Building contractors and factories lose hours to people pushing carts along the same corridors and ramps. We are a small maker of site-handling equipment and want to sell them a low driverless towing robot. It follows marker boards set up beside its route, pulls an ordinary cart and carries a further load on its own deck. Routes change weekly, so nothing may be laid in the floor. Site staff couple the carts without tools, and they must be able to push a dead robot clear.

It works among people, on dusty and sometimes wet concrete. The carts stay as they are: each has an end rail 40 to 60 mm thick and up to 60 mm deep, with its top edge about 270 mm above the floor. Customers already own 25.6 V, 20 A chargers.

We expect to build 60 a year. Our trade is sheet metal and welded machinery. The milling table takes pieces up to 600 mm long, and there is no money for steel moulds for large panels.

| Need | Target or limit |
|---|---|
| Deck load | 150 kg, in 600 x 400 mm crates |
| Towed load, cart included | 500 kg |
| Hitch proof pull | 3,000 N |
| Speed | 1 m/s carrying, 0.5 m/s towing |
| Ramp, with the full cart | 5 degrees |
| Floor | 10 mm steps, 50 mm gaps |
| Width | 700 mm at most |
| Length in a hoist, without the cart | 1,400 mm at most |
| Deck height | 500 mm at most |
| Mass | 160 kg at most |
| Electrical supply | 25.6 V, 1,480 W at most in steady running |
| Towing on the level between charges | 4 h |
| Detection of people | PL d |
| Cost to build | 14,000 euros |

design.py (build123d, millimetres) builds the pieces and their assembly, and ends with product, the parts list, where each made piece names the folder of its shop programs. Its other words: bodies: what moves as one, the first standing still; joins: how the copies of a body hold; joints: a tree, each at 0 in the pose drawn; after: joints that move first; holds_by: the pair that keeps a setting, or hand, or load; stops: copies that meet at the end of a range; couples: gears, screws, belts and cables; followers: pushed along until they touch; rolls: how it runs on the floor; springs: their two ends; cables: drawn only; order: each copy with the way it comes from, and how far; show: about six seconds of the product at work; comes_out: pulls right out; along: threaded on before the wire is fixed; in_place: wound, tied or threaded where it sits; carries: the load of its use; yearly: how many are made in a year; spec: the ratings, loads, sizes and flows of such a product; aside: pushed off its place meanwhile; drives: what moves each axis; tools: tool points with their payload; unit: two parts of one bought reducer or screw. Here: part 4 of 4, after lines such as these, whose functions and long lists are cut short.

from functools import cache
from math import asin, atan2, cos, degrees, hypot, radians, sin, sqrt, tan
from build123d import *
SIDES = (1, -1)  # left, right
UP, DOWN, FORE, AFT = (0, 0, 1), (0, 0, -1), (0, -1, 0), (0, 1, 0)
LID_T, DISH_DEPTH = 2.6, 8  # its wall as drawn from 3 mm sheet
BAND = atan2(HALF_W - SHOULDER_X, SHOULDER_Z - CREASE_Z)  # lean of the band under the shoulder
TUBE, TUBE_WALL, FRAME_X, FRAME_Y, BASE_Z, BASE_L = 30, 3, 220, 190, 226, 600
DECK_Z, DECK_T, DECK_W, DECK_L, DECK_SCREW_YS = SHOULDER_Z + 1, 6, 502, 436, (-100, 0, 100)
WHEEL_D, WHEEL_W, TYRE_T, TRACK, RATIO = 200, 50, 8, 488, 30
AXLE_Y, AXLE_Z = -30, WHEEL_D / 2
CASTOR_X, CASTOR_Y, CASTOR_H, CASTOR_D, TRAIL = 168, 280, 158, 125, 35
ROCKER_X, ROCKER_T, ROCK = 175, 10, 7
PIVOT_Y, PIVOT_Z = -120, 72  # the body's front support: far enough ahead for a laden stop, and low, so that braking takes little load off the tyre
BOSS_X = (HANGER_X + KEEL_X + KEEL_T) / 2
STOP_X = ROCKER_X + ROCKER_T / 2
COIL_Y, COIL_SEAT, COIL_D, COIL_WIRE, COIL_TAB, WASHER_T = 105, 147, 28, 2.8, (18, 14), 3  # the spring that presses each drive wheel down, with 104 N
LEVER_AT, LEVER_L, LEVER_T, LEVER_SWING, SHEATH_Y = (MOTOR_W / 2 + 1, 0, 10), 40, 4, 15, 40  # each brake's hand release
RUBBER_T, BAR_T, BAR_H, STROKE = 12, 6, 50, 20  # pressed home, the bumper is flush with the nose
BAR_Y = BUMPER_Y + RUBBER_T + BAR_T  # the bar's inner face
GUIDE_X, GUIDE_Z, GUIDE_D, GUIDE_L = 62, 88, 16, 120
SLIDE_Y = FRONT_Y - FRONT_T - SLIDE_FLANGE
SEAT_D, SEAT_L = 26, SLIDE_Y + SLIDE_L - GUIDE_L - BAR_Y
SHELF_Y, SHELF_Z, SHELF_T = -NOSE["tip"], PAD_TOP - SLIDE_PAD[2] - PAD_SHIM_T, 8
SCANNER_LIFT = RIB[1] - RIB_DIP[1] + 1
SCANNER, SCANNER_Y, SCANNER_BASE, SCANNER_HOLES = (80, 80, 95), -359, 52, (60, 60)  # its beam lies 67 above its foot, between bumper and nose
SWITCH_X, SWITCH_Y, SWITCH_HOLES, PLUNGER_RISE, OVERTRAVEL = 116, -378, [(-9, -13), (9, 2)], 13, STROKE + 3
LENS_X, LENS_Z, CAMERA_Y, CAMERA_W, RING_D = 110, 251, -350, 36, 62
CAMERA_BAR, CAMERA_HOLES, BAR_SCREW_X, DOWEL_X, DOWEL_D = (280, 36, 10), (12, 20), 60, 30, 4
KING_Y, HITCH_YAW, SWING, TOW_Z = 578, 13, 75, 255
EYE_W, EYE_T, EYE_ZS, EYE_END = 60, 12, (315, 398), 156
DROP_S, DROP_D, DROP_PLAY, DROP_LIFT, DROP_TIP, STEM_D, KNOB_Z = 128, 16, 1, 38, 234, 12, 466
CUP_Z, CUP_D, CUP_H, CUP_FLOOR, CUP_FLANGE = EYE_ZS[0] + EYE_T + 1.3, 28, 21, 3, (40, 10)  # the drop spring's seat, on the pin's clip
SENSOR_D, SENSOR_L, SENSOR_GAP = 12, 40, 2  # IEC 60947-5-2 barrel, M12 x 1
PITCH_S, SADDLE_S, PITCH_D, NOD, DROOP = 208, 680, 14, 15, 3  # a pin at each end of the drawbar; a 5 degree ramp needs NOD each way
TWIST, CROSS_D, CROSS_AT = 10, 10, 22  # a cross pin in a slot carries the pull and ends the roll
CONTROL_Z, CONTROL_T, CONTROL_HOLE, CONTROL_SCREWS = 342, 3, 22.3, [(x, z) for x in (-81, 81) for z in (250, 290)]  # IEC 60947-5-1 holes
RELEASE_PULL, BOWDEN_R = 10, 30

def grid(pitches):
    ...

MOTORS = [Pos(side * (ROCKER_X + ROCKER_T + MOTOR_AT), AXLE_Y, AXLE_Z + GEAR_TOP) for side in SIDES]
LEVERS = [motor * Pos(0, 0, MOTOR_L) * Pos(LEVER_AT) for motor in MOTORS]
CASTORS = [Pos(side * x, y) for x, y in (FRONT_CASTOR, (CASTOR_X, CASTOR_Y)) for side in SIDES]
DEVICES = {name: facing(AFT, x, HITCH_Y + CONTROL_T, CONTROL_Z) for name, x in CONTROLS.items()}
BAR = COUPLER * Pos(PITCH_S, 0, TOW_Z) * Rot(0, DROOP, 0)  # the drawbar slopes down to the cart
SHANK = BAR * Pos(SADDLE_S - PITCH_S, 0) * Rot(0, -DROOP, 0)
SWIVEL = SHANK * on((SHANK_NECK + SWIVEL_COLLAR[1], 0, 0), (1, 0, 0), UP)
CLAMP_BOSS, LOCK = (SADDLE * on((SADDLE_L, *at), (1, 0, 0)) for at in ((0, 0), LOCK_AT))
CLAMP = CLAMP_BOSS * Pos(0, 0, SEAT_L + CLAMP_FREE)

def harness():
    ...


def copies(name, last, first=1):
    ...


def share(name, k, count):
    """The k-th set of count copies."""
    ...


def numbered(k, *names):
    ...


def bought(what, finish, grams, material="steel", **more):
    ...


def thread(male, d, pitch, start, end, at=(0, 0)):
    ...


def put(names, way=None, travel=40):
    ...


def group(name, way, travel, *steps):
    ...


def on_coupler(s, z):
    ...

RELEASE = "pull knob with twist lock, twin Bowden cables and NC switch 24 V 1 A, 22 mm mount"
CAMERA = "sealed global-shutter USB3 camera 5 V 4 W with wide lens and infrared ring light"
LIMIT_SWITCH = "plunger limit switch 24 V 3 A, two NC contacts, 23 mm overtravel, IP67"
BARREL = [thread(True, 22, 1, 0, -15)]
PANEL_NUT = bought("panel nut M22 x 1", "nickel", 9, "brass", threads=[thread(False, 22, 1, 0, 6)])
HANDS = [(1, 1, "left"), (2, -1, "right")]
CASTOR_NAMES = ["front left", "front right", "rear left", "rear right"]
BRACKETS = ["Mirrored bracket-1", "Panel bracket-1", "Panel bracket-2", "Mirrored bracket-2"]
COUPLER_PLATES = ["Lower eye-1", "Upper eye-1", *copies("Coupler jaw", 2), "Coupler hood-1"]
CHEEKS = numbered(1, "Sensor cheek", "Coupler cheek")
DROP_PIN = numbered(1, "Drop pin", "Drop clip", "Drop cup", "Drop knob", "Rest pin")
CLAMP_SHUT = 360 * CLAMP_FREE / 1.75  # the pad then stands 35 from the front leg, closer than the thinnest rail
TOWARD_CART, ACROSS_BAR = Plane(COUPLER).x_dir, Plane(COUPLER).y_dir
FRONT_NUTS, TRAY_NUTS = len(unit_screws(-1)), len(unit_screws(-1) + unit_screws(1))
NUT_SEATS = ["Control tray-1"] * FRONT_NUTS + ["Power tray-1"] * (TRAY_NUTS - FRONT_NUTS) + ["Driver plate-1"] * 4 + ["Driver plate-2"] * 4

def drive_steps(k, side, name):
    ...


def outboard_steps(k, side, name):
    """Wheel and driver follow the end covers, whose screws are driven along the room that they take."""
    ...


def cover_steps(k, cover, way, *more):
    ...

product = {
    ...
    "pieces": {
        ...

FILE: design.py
        "Scanner": bought("safety laser scanner 24 V 6 W, IEC 61496 type 3, PL d, 60 ms, Ethernet, switched field sets and two safe stop outputs", "black plastic", 500, "PC",
                          threads=[thread(False, 5, 0.8, 0, 10, at) for at in grid(SCANNER_HOLES)]),
        "Hitch sensor": bought("inductive safety sensor M12 x 1, flush, 4 mm range, 24 V 0.5 W, two antivalent outputs, IP67", "nickel", 25, "brass", threads=[thread(True, SENSOR_D, 1, SENSOR_L - 6, 0)]),
        "Hitch socket": bought("sealed keyed eight-pole socket 24 V 2 A, 22 mm mount", "black plastic", 25, "PA6", threads=[*BARREL, thread(True, 16, 0.75, 4, 12)]),
        "Hitch plug": bought("sealed keyed eight-pole plug 24 V 2 A with M16 screw ring", "black plastic", 15, "PA6", threads=[thread(False, 16, 0.75, 4, 13)]),
        "Camera": bought(CAMERA, "#1c1420 paint", 110, "aluminium", threads=[{"male": False, "d": 3, "pitch": 0.5, "from": [x, -CAMERA_W / 2, z], "to": [x, 7 - CAMERA_W / 2, z]} for x, z in grid(CAMERA_HOLES)]),
        "Ring light": bought(CAMERA, "#8a3c94 plastic", 35, "PC"),
        "Bumper switch": bought(LIMIT_SWITCH, "black paint", 70, "zinc"),
        "Switch plunger": bought(LIMIT_SWITCH, "stainless steel", 9),
        "Front light": bought("sealed blue LED lamp 24 V 2 W", "#1450ff plastic", 50, "PC"),
        "Floor light": bought("sealed blue LED strip 24 V 3 W, self-adhesive", "#1450ff plastic", 25, "PC"),
        "Status lamp": bought("flat cyan LED lamp 24 V 1 W, self-adhesive", "#35aee6 plastic", 20, "PC"),
        "Antenna": bought("self-adhesive puck antenna 2.4 GHz", "#4a4a46 plastic", 12, "ABS"),
        "Stop button": bought("emergency stop button 22 mm, two NC contacts 24 V 3 A", "red plastic", 50, "PA6", threads=BARREL),
        "Reset button": bought("push button 22 mm, NO contact 24 V 3 A", "green plastic", 25, "PA6", threads=BARREL),
        "Start button": bought("push button 22 mm, NO contact 24 V 3 A", "white plastic", 25, "PA6", threads=BARREL),
        "Release barrel": bought(RELEASE, "black plastic", 60, threads=BARREL),
        "Release knob": bought(RELEASE, "yellow plastic", 25, "PA6"),
        "Lamp socket": bought("sealed twin two-pole keyed socket 24 V 3 A, self-adhesive", "black plastic", 10, "PA6"),
        "Socket cap": bought("rubber dust cap 26 mm", "black rubber", 4, "rubber EPDM"),
        "Display": bought("CAN status display 24 V 0.5 W, 22 mm mount", "black plastic", 35, "PC", threads=BARREL),
        "Charge socket": bought("keyed charge socket 30 V 20 A, two poles and a pilot contact, 22 mm mount", "black plastic", 30, "PA6", threads=BARREL),
        "Sounder": bought("panel sounder 24 V 0.5 W, 22 mm", "black plastic", 20, "PA6", threads=BARREL),
        "Main switch": bought("battery main switch 48 V 100 A, 22 mm mount", "#b03020 plastic", 130, "PA6", threads=[thread(True, 22, 1, -CONTROL_T, 11)]),
        "Panel nut": PANEL_NUT, "Button nut": PANEL_NUT,
        **{name: {"bought": "ISO7380 M6x22", "finish": "stainless steel"} for name in ("Rail screw", "Deck screw")},
        **{name: {"bought": size} for size, names in {
            "ISO4762 M3x8": ["Board screw"], "ISO4762 M3x12": ["Camera screw"], "ISO4762 M4x10": ["Unit screw", "Light screw"],
            "ISO4762 M4x14": ["Bushing screw"], "ISO4762 M4x30": ["Switch screw"], "ISO4762 M5x12": ["Cover screw"], "ISO4762 M5x20": ["Bar screw"],
            "ISO4762 M6x10": ["Tray screw", "Strap screw"], "ISO4762 M8x12": ["Castor screw"], "ISO4762 M8x35": ["Drive screw"], "ISO4762 M10x45": ["King screw"], "ISO4762 M12x25": ["Hitch screw"],
            "ISO10642 M6x16": ["Rim screw"], "ISO4035 M12x1": ["Sensor nut"],
            "ISO7380 M5x10": ["Operator screw", "Skirt screw", "Clip screw"], "ISO7380 M5x16": ["Plate screw", "Scanner screw", "Guard screw"], "ISO7380 M6x12": ["Keeper screw", "Panel screw"],
            "ISO7089 M20": ["Shaft washer", "Spring seat"], "DIN6799 12": ["Drop clip"], "DIN6799 9": ["Pitch clip"], "ISO2338 4x16": ["Dowel"], "ISO2338 4x24": ["Rest pin"],
            "CLINCH M4": ["Clinch nut"], "CLINCH M6": ["Bracket nut"], "STANDOFF M3x10": ["Standoff"], "INSERT M5x8": ["Lug insert"]}.items() for name in names}},
    "bodies": {
        "frame": ["Battery tray-1"],
        **{f"{name} rocker": [*numbered(k, "Rocker plate", "Rocker boss", "Rocker pad", "Bearing housing", "Bearing spacer", "Circlip", "Lip seal", "Gear case", "Motor stator", "Motor brake", "Motor encoder", "Castor plate", "Spring seat"),
                              *share("Pivot bush", k, 2), *share("Pivot shim", k, 2), *share("Bearing outer ring", k, 2), *share("Drive screw", k, 4), *share("Castor screw", k, 4)] for k, _, name in HANDS},
        **{f"{name} wheel": [*numbered(k, "Axle", "Wheel key", "Gear key", "Wheel core", "Tyre", "Shaft washer", "Locknut", "Gear output"), *share("Bearing inner ring", k, 2), *share("Axle sleeve", k, 2)] for k, _, name in HANDS},
        **{f"{name} rotor": [f"Motor rotor-{k}"] for k, _, name in HANDS},
        **{f"{name} brake lever": [f"Brake lever-{k}"] for k, _, name in HANDS},
        "release knob": ["Release knob-1"],
        **{f"{name} fork": [f"Castor fork-{k}"] for k, name in enumerate(CASTOR_NAMES, 1)},
        **{f"{name} castor": [f"Castor wheel-{k}"] for k, name in enumerate(CASTOR_NAMES, 1)},
        "bumper": ["Bumper bar-1", "Bumper rubber-1", *copies("Weld boss", 2), *copies("Bumper shoe", 2), *copies("Guide screw", 2)],
        **{f"{name} plunger": [f"Switch plunger-{k}"] for k, _, name in HANDS},
        "coupler": [*COUPLER_PLATES, *CHEEKS, *copies("King bush", 2), *copies("Hitch sensor", 2), *copies("Sensor nut", 2), *numbered(1, "Drop spring", "Lead clip", "Clip screw")],
        "tongue": ["Tongue-1"],
        "drop pin": DROP_PIN,
        "drawbar": ["Drawbar-1", *copies("Pitch doubler", 4), *copies("Pitch bush", 4), *copies("Pitch pin", 2), *copies("Pitch clip", 2)],  # the pins float in both their holes
        "swivel": ["Saddle shank-1", "Swivel pin-1"],
        "saddle": ["Cart saddle-1", "Swivel boss-1", "Swivel bush-1", "King bush-3", "Cross pin-1", "Weld boss-3"],
        "clamp": ["Clamp screw-1", "Clamp pad-1"],
        "lock": ["Lock screw-1"]},
    "joins": [
        # MIG fillet welds; the coupler's jaws are welded on the faces away from the tongue, and front plate and stop rib to the shelf on their front faces
        *[[keel, other, "weld"] for keel in copies("Keel", 2) for other in ("Battery tray-1", "Front plate-1", "Hitch plate-1", "Castor beam-1", *copies("Bearer", 4), *copies("Cross tube", 2))],
        ["Castor beam-1", "Hitch plate-1", "weld"],
        *[[rail, other, "weld"] for rail in copies("Base rail", 2) for other in (*copies("Bearer", 4), *copies("Cross tube", 2))],
        *[[rail, tube, "weld"] for rail in copies("Top rail", 2) for tube in copies("Cross tube", 4, 3)],
        *[[f"{rail}-{k}", f"Upright-{k + end}", "weld"] for rail in ("Base rail", "Top rail") for k in (1, 2) for end in (0, 2)],
        *[[bracket, f"{other}-{k}", "weld"] for k, bracket in enumerate(BRACKETS, 1) for other in ("Upright", "Bracket sole")],
        *[[f"{a}-{k}", f"{b}-{k}", "weld"] for k in (1, 2) for a, b in (("Hanger", "Base rail"), ("Rocker boss", "Rocker plate"), ("Rocker pad", "Rocker plate"))],
        *[[copy, "Bumper bar-1", "weld"] for copy in copies("Weld boss", 2) + copies("Bumper shoe", 2)],
        ["Hitch arm-1", "Hitch flange-1", "weld"], ["Stop plate-1", "Hitch arm-1", "weld"], ["Stop post-1", "Stop plate-1", "weld"],
        ["Saddle shank-1", "Swivel pin-1", "weld"], ["Swivel boss-1", "Cart saddle-1", "weld"], ["Weld boss-3", "Cart saddle-1", "weld"],
        *[[doubler, "Drawbar-1", "weld"] for doubler in copies("Pitch doubler", 4)],
        ["Sensor shelf-1", "Front plate-1", "weld"], ["Stop rib-1", "Sensor shelf-1", "weld"],
        *[[gusset, other, "weld"] for gusset in copies("Shelf gusset", 2) for other in ("Sensor shelf-1", "Front plate-1", "Stop rib-1")],
        *[[lug, "Bearer-3", "weld"] for lug in copies("Spring lug", 2)],
        *[[bar, tube, "weld"] for bar in copies("Harness bar", 2) for tube in copies("Cross tube", 4, 3)],
        *[[side, plate, "weld"] for side in CHEEKS for plate in COUPLER_PLATES],
        # TIG welds, dressed
        ["Rail half-1", "Rail half-2", "weld"],
        *[[f"{end} crate stop-1", half, "weld"] for end in ("Front", "Rear") for half in copies("Rail half", 2)],
        *[[a, b, "weld"] for k in range(1, 5) for a, b in ((f"Rail arm-{k}", f"Rail half-{2 - k % 2}"), (f"Rail post-{k}", f"Rail arm-{k}"), (f"Rail foot-{k}", f"Rail post-{k}"))],
        *[[copy, f"{seat}-{k}", "press"] for k in (1, 2) for name, seat in (("Pivot bush", "Rocker boss"), ("Bearing inner ring", "Axle")) for copy in share(name, k, 2)],
        *[[f"{a}-{k}", f"{b}-{k}", how] for k in (1, 2) for a, b, how in (("Lip seal", "Bearing housing", "press"), ("Tyre", "Wheel core", "overmould"),
                                                                           ("Status lamp", "Side panel", "glue"), ("Floor light", "Side panel", "glue"),
                                                                           ("Lamp socket", "Top rail", "glue"), ("Window pane", "Window", "glue"), ("Lens collar", "Camera", "glue"))],
        ["King bush-1", "Lower eye-1", "press"], ["King bush-2", "Upper eye-1", "press"], ["Rest pin-1", "Drop pin-1", "press"], ["Clamp pad-1", "Clamp screw-1", "press"],
        *[[copy, "Swivel boss-1", "press"] for copy in ("King bush-3", "Swivel bush-1", "Cross pin-1")],
        *[[f"Pitch bush-{k}", f"Pitch doubler-{k}", "press"] for k in range(1, 5)],
        ["Socket cap-1", "Charge socket-1", "press"],
        ["Stop cushion-1", "Stop post-1", "press"],  # stretched over the post
        *[[nut, f"Base rail-{k}", "crimp"] for k in (1, 2) for nut in share("Guard nut", k, 2) + share("Plate nut", k, 4)[1::2]],
        *[[nut, f"Top rail-{k}", "crimp"] for k in (1, 2) for nut in share("Deck nut", k, 3) + share("Plate nut", k, 4)[::2]],
        *[[f"Bracket nut-{k}", bracket, "press"] for k, bracket in enumerate(BRACKETS, 1)],
        *[[tie, f"Harness bar-{k % 2 + 1}", "tie"] for k, tie in enumerate(copies("Cable tie", 6))],
        *[[holder, f"Side panel-{k % 2 + 1}", "glue"] for k, holder in enumerate(copies("Cable holder", 4))],
        ["Strap pad-1", "Battery strap-1", "glue"], *[[f"Pad shim-{k}", other, "glue"] for k in (1, 2) for other in ("Sensor shelf-1", f"Slide pad-{k}")],
        *[[f"Clinch nut-{k}", seat, "press"] for k, seat in enumerate(NUT_SEATS, 1)],
        *[[copy, "Control tray-1", "press"] for copy in copies("Standoff", 4)],
        *[[copy, f"{rail}-{k % 2 + 1}", "press"] for row, rail in enumerate(("Base rail", "Top rail"), 1) for k, copy in enumerate(share("Tube plug", row, 4))], ["Arm plug-1", "Hitch arm-1", "press"],
        *[[copy, "Front plate-1", "press"] for copy in copies("Dowel", 2)],
        *[[f"Lug insert-{k}", f"Cover lug-{k}", "press"] for k in range(1, 9)],  # knurled, and melted in
        *[[copy, "Nose cover-1", "glue"] for copy in share("Cover lug", 1, 4) + copies("Window", 2)],
        *[[copy, "Rear cover-1", "glue"] for copy in share("Cover lug", 2, 4)],
        ["Antenna-1", "Top cover-1", "glue"],
        ["Bumper rubber-1", "Bumper bar-1", "glue"]],
    "joints": [
        *[joint for k, side, name in HANDS for joint in (
            {"name": f"{name} rocker", "type": "hinge", "on": "frame", "moves": f"{name} rocker", "at": [side * BOSS_X, PIVOT_Y, PIVOT_Z], "axis": [1, 0, 0], "range": [-ROCK, ROCK], "holds_by": "load"},  # the floor sets it
            {"name": f"{name} wheel", "type": "hinge", "on": f"{name} rocker", "moves": f"{name} wheel", "at": [side * TRACK / 2, AXLE_Y, AXLE_Z], "axis": [1, 0, 0]},
            {"name": f"{name} rotor", "type": "hinge", "on": f"{name} rocker", "moves": f"{name} rotor", "at": tuple(MOTORS[k - 1].position), "axis": UP},
            {"name": f"{name} brake lever", "type": "hinge", "on": f"{name} rocker", "moves": f"{name} brake lever", "at": tuple(LEVERS[k - 1].position), "axis": [-1, 0, 0], "range": [0, LEVER_SWING]},
            {"name": f"{name} plunger", "type": "slide", "on": "frame", "moves": f"{name} plunger", "at": [side * SWITCH_X, SWITCH_Y, SHELF_Z + PLUNGER_RISE], "axis": AFT, "range": [0, STROKE]})],
        *[joint for name, base, (x, y, _) in zip(CASTOR_NAMES, ("left rocker", "right rocker", "frame", "frame"), (place.position for place in CASTORS)) for joint in (
            {"name": f"{name} swivel", "type": "hinge", "on": base, "moves": f"{name} fork", "at": [x, y, CASTOR_H - 14], "axis": UP},
            {"name": f"{name} castor", "type": "hinge", "on": f"{name} fork", "moves": f"{name} castor", "at": [x, y + TRAIL, CASTOR_D / 2], "axis": [1, 0, 0]})],
        {"name": "brake release", "type": "slide", "on": "frame", "moves": "release knob", "at": tuple(DEVICES["release"].position), "axis": AFT, "range": [0, RELEASE_PULL]},
        {"name": "bumper", "type": "slide", "on": "frame", "moves": "bumper", "at": [GUIDE_X, SLIDE_Y, GUIDE_Z], "axis": AFT, "range": [0, STROKE]},
        {"name": "hitch swing", "type": "hinge", "on": "frame", "moves": "coupler", "at": [0, KING_Y, EYE_ZS[0]], "axis": UP, "range": [-SWING - HITCH_YAW, SWING - HITCH_YAW]},
        {"name": "drop pin", "type": "slide", "on": "coupler", "moves": "drop pin", "at": on_coupler(DROP_S, EYE_ZS[0]), "axis": UP, "range": [0, DROP_LIFT]},
        {"name": "uncouple", "type": "slide", "on": "coupler", "moves": "tongue", "at": on_coupler(DROP_S, TOW_Z), "axis": tuple(TOWARD_CART), "range": [0, 80], "comes_out": True, "after": {"drop pin": DROP_LIFT}},
        {"name": "drawbar pitch", "type": "hinge", "on": "tongue", "moves": "drawbar", "at": tuple(BAR.position), "axis": tuple(ACROSS_BAR), "range": [-NOD - DROOP, NOD - DROOP], "holds_by": "posed"},
        {"name": "saddle pitch", "type": "hinge", "on": "drawbar", "moves": "swivel", "at": tuple(SHANK.position), "axis": tuple(ACROSS_BAR), "range": [DROOP - NOD, DROOP + NOD], "holds_by": "posed"},
        {"name": "saddle roll", "type": "hinge", "on": "swivel", "moves": "saddle", "at": tuple(SWIVEL.position), "axis": tuple(TOWARD_CART), "range": [-TWIST, TWIST], "holds_by": "load"},  # the cart sets it
        {"name": "rail lock", "type": "screw", "on": "saddle", "moves": "lock", "at": tuple(LOCK.position), "axis": tuple(-TOWARD_CART), "pitch": 1.5, "range": [-11 * 360, 0], "comes_out": True},
        {"name": "cart clamp", "type": "screw", "on": "saddle", "moves": "clamp", "at": tuple(CLAMP.position), "axis": tuple(-TOWARD_CART), "pitch": 1.75, "range": [-8 * 360, CLAMP_SHUT]}],
    "stops": [
        *[{"joint": f"{name} rocker", "at": at, "between": [f"Rocker plate-{k}", f"Rocker buffer-{k + row}"]} for k, _, name in HANDS for at, row in ((-ROCK, 0), (ROCK, 2))],
        {"joint": "bumper", "at": 0, "between": ["Guide screw-1", "Ball bushing-1"]}, {"joint": "bumper", "at": STROKE, "between": ["Bumper bar-1", "Stop rib-1"]},
        *[{"joint": "hitch swing", "at": s * SWING - HITCH_YAW, "between": ["Lower eye-1", "Stop cushion-1"]} for s in SIDES],
        {"joint": "drop pin", "at": 0, "between": ["Drop clip-1", "Lower eye-1"]}, {"joint": "drop pin", "at": DROP_LIFT, "between": ["Drop pin-1", "Coupler hood-1"]},
        {"joint": "uncouple", "at": 0, "between": ["Tongue-1", "Coupler cheek-1"]},
        *[{"joint": "drawbar pitch", "at": s * NOD - DROOP, "between": ["Drawbar-1", "Tongue-1"]} for s in SIDES],
        *[{"joint": "saddle pitch", "at": s * NOD + DROOP, "between": ["Saddle shank-1", "Drawbar-1"]} for s in SIDES],
        *[{"joint": "saddle roll", "at": s * TWIST, "between": ["Cross pin-1", "Swivel pin-1"]} for s in SIDES],
        {"joint": "cart clamp", "at": CLAMP_SHUT, "between": ["Clamp screw-1", "Weld boss-3"]}],
    "couples": [
        *[{"follows": f"{name} rotor", "drive": f"{name} wheel", "ratio": side * RATIO, "between": [f"Motor rotor-{k}", f"Gear output-{k}"], "unit": True} for k, side, name in HANDS],
        *[{"follows": f"{name} brake lever", "drive": "brake release", "ratio": LEVER_SWING / RELEASE_PULL, "cable": True} for _, _, name in HANDS]],
    "followers": [{"joint": f"{name} plunger", "between": [f"Switch plunger-{k}", "Bumper bar-1"], "toward": -1} for k, _, name in HANDS],
    "springs": [
        *[{"copy": f"Bumper spring-{k}", "from": ["frame", [side * GUIDE_X, SLIDE_Y, GUIDE_Z]], "to": ["bumper", [side * GUIDE_X, BAR_Y + SEAT_L, GUIDE_Z]]} for k, side, _ in HANDS],
        *[{"copy": f"Rocker spring-{k}", "from": ["frame", [side * STOP_X, COIL_Y, BASE_Z - WASHER_T]], "to": [f"{name} rocker", [side * STOP_X, COIL_Y, COIL_SEAT + WASHER_T]]} for k, side, name in HANDS],
        {"copy": "Drop spring-1", "from": ["coupler", on_coupler(DROP_S, EYE_ZS[1])], "to": ["drop pin", on_coupler(DROP_S, CUP_Z + CUP_FLOOR)]}],
    # 1.9 N m x 30 x 0.92 at each wheel; the drivers allow 1.5 times the rated current. 500 kg up 5 degrees, with 150 kg on the deck, takes 41 N m, and 47 while gaining speed at 0.15 m/s2
    # With the deck empty the tyres carry 860 N, two thirds of the weight. The full cart then needs a friction of 0.23 to start on the level and 0.60 to climb 3 degrees; dry concrete gives 0.7
    # On 5 degrees grip is the limit: 300 kg with the deck empty (0.61); the full cart climbs and stops with 70 kg on the deck (0.68), and starts uphill with 110 (0.70) to 150 kg (0.61)
    # Both brake stages hold 2.4 N m x 30 x 2 / 0.1 m = 1440 N against the laden train's 670 on that slope; with the hitch swung, the worse wheel's share stays under its 720
    # The first stage alone, 480 N, stops the laden robot at 0.21 g. A 150 kg crate, 500 tall, lifts the rear castors at 0.28 g; 50 forward of the middle it just unloads them
    "drives": [{"joint": f"{name} wheel", "by": [f"Motor stator-{k}", f"Motor rotor-{k}"], "rated": 52, "peak": 78, "speed": 600, "brake": True} for k, _, name in HANDS],
    "rolls": {"along": FORE, "wheels": [[f"{name} wheel", f"Tyre-{k}"] for k, _, name in HANDS] + [[f"{name} castor", f"Castor wheel-{k}"] for k, name in enumerate(CASTOR_NAMES, 1)]},
    "tools": [{"on": "Top cover-1", "at": [0, 0, DECK_Z + LID_T], "payload_kg": 150}],
    "carries": [{"on": [plate], "newtons": 1470} for plate in ("Rim plate-1", "Deck plate-1")],  # a wide crate, or a load in the dish; the top cover lies flat on both
    # Rails
    #   25.6 V traction, 54 A rated and 81 A for seconds: battery - 80 A fuse - main switch - contactors 1 and 2 (16 mm2) - each driver (10 mm2) - negative bus - battery.
    #     The precharge relay bridges contactor 2 through 22 ohm for a second before that closes. The shunt regulator (10 mm2) lies across the drivers.
    #   Charging, 20 A: capped socket - 25 A breaker - the battery's charge port (4 mm2).
    #   25.6 V control, 5 A: from ahead of contactor 1 to the fuse block (10 mm2), and by two-core leads on 5 A channels to the converter, the scanner, the motion board and the supply buffer.
    #     The buffer feeds the safety controller, 2.7 A with its brakes, contactors and the drivers' logic, and keeps it and the second brake stages alive for 2 s after the supply is lost.
    #     A tripped channel resets with the main switch, and the breaker by itself, so no cover comes off for them.
    #   12 V, 5 A: the converter to the computer, which feeds the cameras over USB. 5 V and 3.3 V are made on the motion board.
    # Loads and inputs
    #   Each motor (orange) and encoder (green): the driver on its side, through a slack loop over the rocker's pivot. Drivers, battery and display: CAN (violet) from the motion board.
    #   Each brake (grey, four cores): a two-pole output of the safety controller for each stage, 24 V 0.4 A from the control rail, so a motor that runs on can't hold it open.
    #   Each driver's safety lead (yellow): 24 V for logic and encoder, quick stop, two torque-off channels, and the encoder's copy for the speed monitor.
    #   Stop buttons, bumper switches, the scanner's outputs, reset, start, the charge socket's pilot, the release knob's switch and both mirror contacts: safety controller (yellow).
    #   The scanner's field-select inputs (yellow): the safety controller, which picks the field by the wheels' speed.
    #   Tongue sensor and drop-pin sensor (black, by a bow round the king pin and the plug in the rear cover, then yellow): 24 V from the safety controller, and two channels each back to it.
    #   Status lamps and floor lights (blue, by slack leads to a socket behind each side panel), front lights and sounder: low-side switches on the motion board.
    #   Cameras, scanner data and antenna: computer. There is no fan.
    #   Each multi-core lead is drawn as one cable, without its plugs
    # Stops
    #   Mode: only a coupler that reads empty allows 1.05 m/s and stop ramps of 1.2 m/s2. A tongue in it, a pulled plug or a faulty sensor selects towing: 0.5 m/s and 0.25 m/s2.
    #   Stop button: the drivers brake on that ramp; at rest, or as soon as the speed leaves the ramp, the safety controller takes torque off, cuts the brakes' current and opens both contactors.
    #   Scanner: its warning field, 3 m, slows the robot to 0.3 m/s; its protective field stops it in the same way, within 0.65 m, with the contactors left closed. Routes run forward only.
    #     That field reaches 1.0 m, or 0.6 m at 0.3 m/s and less; a 5 degree slope never cuts the beam nearer than 1.2 m. Only for docking, at a monitored 0.1 m/s, is it drawn back to the bumper.
    #   Bumper, overspeed or lost supply: torque off, contactors open and first brake stage on at once. The second follows at rest, or after 0.15 s if the robot slows by less than 0.5 m/s2.
    #     From 0.1 m/s the laden train stands within 13 mm of the bumper's 20, switch travel and 50 ms included.
    #   A plugged-in charger, a pulled release, a welded contactor or a tongue without the drop pin down bars the reset.
    #   The release knob lifts both brakes by Bowden cables (black), without current, so that the robot can be pushed clear.
    "cables": harness(),
    # Screws into metal get medium-strength thread locker; bushes and pins are greased
    "order": [
        put("Battery tray-1"), put("Keel-1", (1, 0, 0)), put("Keel-2", (-1, 0, 0)), put("Front plate-1", FORE), put("Hitch plate-1", AFT), put("Castor beam-1", DOWN, 130),
        put("Sensor shelf-1", DOWN), put(copies("Shelf gusset", 2), FORE, 80), put("Stop rib-1", FORE),
        put(copies("Cross tube", 2), UP, 100), put(copies("Bearer", 4), UP, 100), put("Base rail-1", (1, 0, 0)), put("Base rail-2", (-1, 0, 0)), put(copies("Hanger", 2), DOWN, 210), put(copies("Spring lug", 2), UP, 60),
        put(copies("Upright", 4), UP, 60), put(copies("Top rail", 2), UP), put(copies("Cross tube", 4, 3), UP),
        put(BRACKETS[::2], (1, 0, 0)), put(BRACKETS[1::2], (-1, 0, 0)), put(copies("Bracket sole", 4), DOWN), put(copies("Harness bar", 2), FORE, 560),
        put(copies("Guard nut", 4), DOWN, 190), put(copies("Deck nut", 6), UP), {"put": ["Edge trim-1"], "in_place": "opened"},
        *[step for k, side, _ in HANDS for step in (put(share("Plate nut", k, 4), (side, 0, 0), 80), {"put": [f"Bracket nut-{k}", f"Bracket nut-{k + 2}"], "path": [[-10 * side, 0, 0], [0, 0, 120]]})],
        put(share("Tube plug", 1, 2) + share("Tube plug", 3, 2), FORE), put(share("Tube plug", 2, 2) + share("Tube plug", 4, 2), AFT),
        put(copies("Rocker buffer", 4), DOWN, 190), *[put(f"Splash guard-{k}", (side, 0, 0), 100) for k, side, _ in HANDS], put(copies("Guard screw", 4), DOWN, 190),
        *[step for hand in HANDS for step in drive_steps(*hand)],
        *[put(numbered(k, "Castor plate", "Castor fork", "Castor wheel"), DOWN, 170) for k in (3, 4)], put(copies("Castor screw", 16, 9), DOWN, 170),
        *[step for k in (1, 2) for step in group(f"guide {k}", FORE, 100, put(f"Ball bushing-{k}"), put(f"Guide screw-{k}", AFT, 150))], put(copies("Bushing screw", 8), FORE, 90),
        {"put": ["Scanner-1"], "path": [[0, 0, SCANNER_LIFT], [0, -140, 0]]}, put(copies("Scanner screw", 4), DOWN, 70), put(copies("Pad shim", 2), FORE), put(copies("Slide pad", 2), FORE), put(copies("Front light", 2), UP, 190),
        *[{"put": numbered(k, "Bumper switch", "Switch plunger"), "path": [[0, 28, 0], [0, 0, 190]]} for k in (1, 2)], put(copies("Switch screw", 4) + copies("Light screw", 4), UP, 170),
        put(copies("Bumper spring", 2), FORE, 80),
        *group("bumper", FORE, 130, put("Bumper bar-1"), put(copies("Weld boss", 2) + copies("Bumper shoe", 2), AFT, 130), put("Bumper rubber-1", FORE, 130)),  # the guide screws are turned into it from behind, over the empty battery tray; the pads' shims are gauged from the guides, and the bushings are tightened last, with a feeler under each shoe
        put(copies("Dowel", 2), UP, 200),
        *group("cameras", UP, 200, put("Camera bar-1"), *[put(numbered(k, "Camera", "Ring light"), UP) for k in (1, 2)], put(copies("Camera screw", 8), DOWN), put(copies("Lens collar", 2), FORE)), put(copies("Bar screw", 2), UP, 200),
        put(copies("Tray damper", 8), UP, 200),
        {"group": "control tray", "steps": [
            put("Control tray-1"), put(copies("Clinch nut", FRONT_NUTS) + copies("Standoff", 4), DOWN), put(numbered(1, "Computer", "Motion board", "Converter", "Supply buffer"), UP),
            put(copies("Unit screw", FRONT_NUTS) + copies("Board screw", 4), UP, 80)]},
        {"put": ["@control tray"], "path": [[0, 0, 30], [0, -300, 0]]},
        {"group": "power tray", "steps": [
            put("Power tray-1"), put(copies("Clinch nut", TRAY_NUTS, FRONT_NUTS + 1), DOWN), put([*numbered(1, "Main fuse", "Charge breaker", "Precharge relay", "Fuse block", "Shunt regulator", "Safety controller"), *copies("Contactor", 2)], UP),
            put(copies("Unit screw", TRAY_NUTS, FRONT_NUTS + 1), UP, 80)]},
        {"put": ["@power tray"], "path": [[0, 0, 52], [0, 300, 0]]}, put(copies("Tray screw", 8), UP, 160),
        *group("operator panel", AFT, 100, put("Operator panel-1"), put("Main switch-1", FORE), put(numbered(1, "Start button", "Reset button", "Display", "Charge socket", "Sounder"), AFT, 80),
               put(numbered(1, "Release barrel", "Release knob"), AFT, 80), put("Socket cap-1", AFT), put("Panel nut-1", AFT), put(copies("Panel nut", 7, 2), FORE, 60)),
        put(copies("Operator screw", 4), AFT, 50),
        {"put": copies("Cable tie", 6), "in_place": "tied"},
        put("Battery-1", UP, 360), *group("strap", UP, 190, put("Battery strap-1"), put("Strap pad-1", DOWN, 50)), put(copies("Strap screw", 2), UP, 190),
        put("Deck plate-1", UP), put(copies("Deck screw", 6), UP),
        *cover_steps(1, "Nose cover", FORE, put(copies("Window", 2), FORE, 60), put(copies("Window pane", 2), FORE, 60)),
        *cover_steps(2, "Rear cover", AFT, put([*copies("Stop button", 2), "Hitch socket-1"], AFT, 120), put(copies("Button nut", 3), FORE, 60)),
        *[step for hand in HANDS for step in outboard_steps(*hand)],
        put("Rim plate-1", UP), put(copies("Rim screw", 4), UP), *group("top cover", UP, 40, put("Top cover-1"), put("Antenna-1", UP)),
        *group("rail", UP, 40, put("Rail half-1"), put("Rail half-2", (-1, 0, 0)), put("Front crate stop-1", AFT), put("Rear crate stop-1", FORE), put(["Rail arm-1", "Rail arm-3"], (-1, 0, 0)), put(["Rail arm-2", "Rail arm-4"], (1, 0, 0)),
               put(copies("Rail post", 4), DOWN), put(copies("Rail foot", 4), DOWN)),
        put(copies("Rail screw", 8), UP, 90),
        *[step for k, side, name in HANDS for step in (
            *group(f"{name} panel", (side, 0, 0), 60, put(f"Side panel-{k}"), put(f"Status lamp-{k}", (side * cos(BAND), 0, sin(BAND))), put(f"Floor light-{k}", DOWN),
                   put([f"Cable holder-{k}", f"Cable holder-{k + 2}"], (-side, 0, 0))), put(share("Panel screw", k, 2), (side, 0, 0)))],
        put(copies("Skirt screw", 4), DOWN, 70),
        *group("hitch arm", AFT, 100, put("Hitch flange-1"), put("Hitch arm-1", AFT), *group("stop", UP, 40, put("Stop plate-1"), put("Stop post-1", UP))), put(copies("Hitch screw", 4), AFT, 310),
        put("King pin-1", UP, 120), put("Shaft washer-3", DOWN), put("Locknut-3", DOWN), put("Stop cushion-1", UP), put("Arm plug-1", AFT),
        *group("coupler", UP, 200, put("Sensor cheek-1"), *[put(plate, ACROSS_BAR, 70) for plate in COUPLER_PLATES], put("Coupler cheek-1", ACROSS_BAR), put("King bush-1", DOWN), put("King bush-2", UP, 60),
               *group("drop spring", -TOWARD_CART, 180, put("Drop cup-1"), put("Drop spring-1", UP)),
               put("Drop pin-1", DOWN, 260), put(["Drop clip-1", "Rest pin-1"], -TOWARD_CART, 180), put("Drop knob-1", UP), put(copies("Hitch sensor", 2), -ACROSS_BAR), put(copies("Sensor nut", 2), -ACROSS_BAR, 50)),
        put("King cap-1", UP, 100), put("King screw-1", UP, 110),
        *[put(f"{name}-{k}", way) for k, way in ((1, -ACROSS_BAR), (2, UP)) for name in ("Lead clip", "Clip screw")], put("Hitch plug-1", AFT, 80),

        {"group": "drawbar", "steps": [
            put("Drawbar-1"), *[put(copies(name, 4)[k::2], ACROSS_BAR * side) for name in ("Pitch doubler", "Pitch bush") for k, side in enumerate(SIDES)],
            *group("swivel", TOWARD_CART, 80, put("Saddle shank-1"), put("Swivel pin-1", TOWARD_CART)),
            put("Tongue-1", -TOWARD_CART, 80), put(copies("Pitch pin", 2), ACROSS_BAR, 110), put(copies("Pitch clip", 2), DOWN, 80),
            *group("saddle", TOWARD_CART, 80, put("Cart saddle-1"), put("Swivel boss-1", -TOWARD_CART), put("Weld boss-3", TOWARD_CART), put("Swivel bush-1", -TOWARD_CART, 70), put("King bush-3", -TOWARD_CART),
                   put("Clamp screw-1", TOWARD_CART, 80), {"put": ["Clamp pad-1"], "path": [tuple(TOWARD_CART * -10), [0, 0, -100]]}, put("Lock screw-1", TOWARD_CART, 110)),
            put("Cross pin-1", UP, 70)]},
        put("@drawbar", TOWARD_CART, 100) | {"aside": {copy: [0, 0, DROP_LIFT] for copy in DROP_PIN}}],
    "show": [
        {"move": {"drop pin": DROP_LIFT}, "seconds": 0.3}, {"move": {"uncouple": 70}, "seconds": 0.3}, {"move": {"uncouple": 0}, "seconds": 0.3},
        {"move": {"drop pin": 0, "cart clamp": 720}, "seconds": 0.4}, {"light": True, "seconds": 0.1},
        {"move": {"roll": 600, "hitch swing": -70, "drawbar pitch": -8, "saddle pitch": 8, "saddle roll": 6}, "seconds": 1.6},
        {"move": {"roll": 1200, "hitch swing": 15, "drawbar pitch": 0, "saddle pitch": 0, "saddle roll": -4}, "seconds": 1.6},
        {"move": {"roll": 1200 + STROKE, "bumper": STROKE}, "seconds": 0.3}, {"move": {"brake release": RELEASE_PULL}, "seconds": 0.3},
        {"move": {"roll": 1080, "bumper": 0, **{f"{name} swivel": 180 for name in CASTOR_NAMES}}, "seconds": 0.9}],
    "spec": {
        "grams": 138000,
        "volts": 25.6, "watts": 1480,
        "loads": [{"on": "Cart saddle-1", "newtons": 3000, "way": tuple(TOWARD_CART)}, {"on": "Tongue-1", "newtons": 3000, "way": tuple(TOWARD_CART)}]},
}
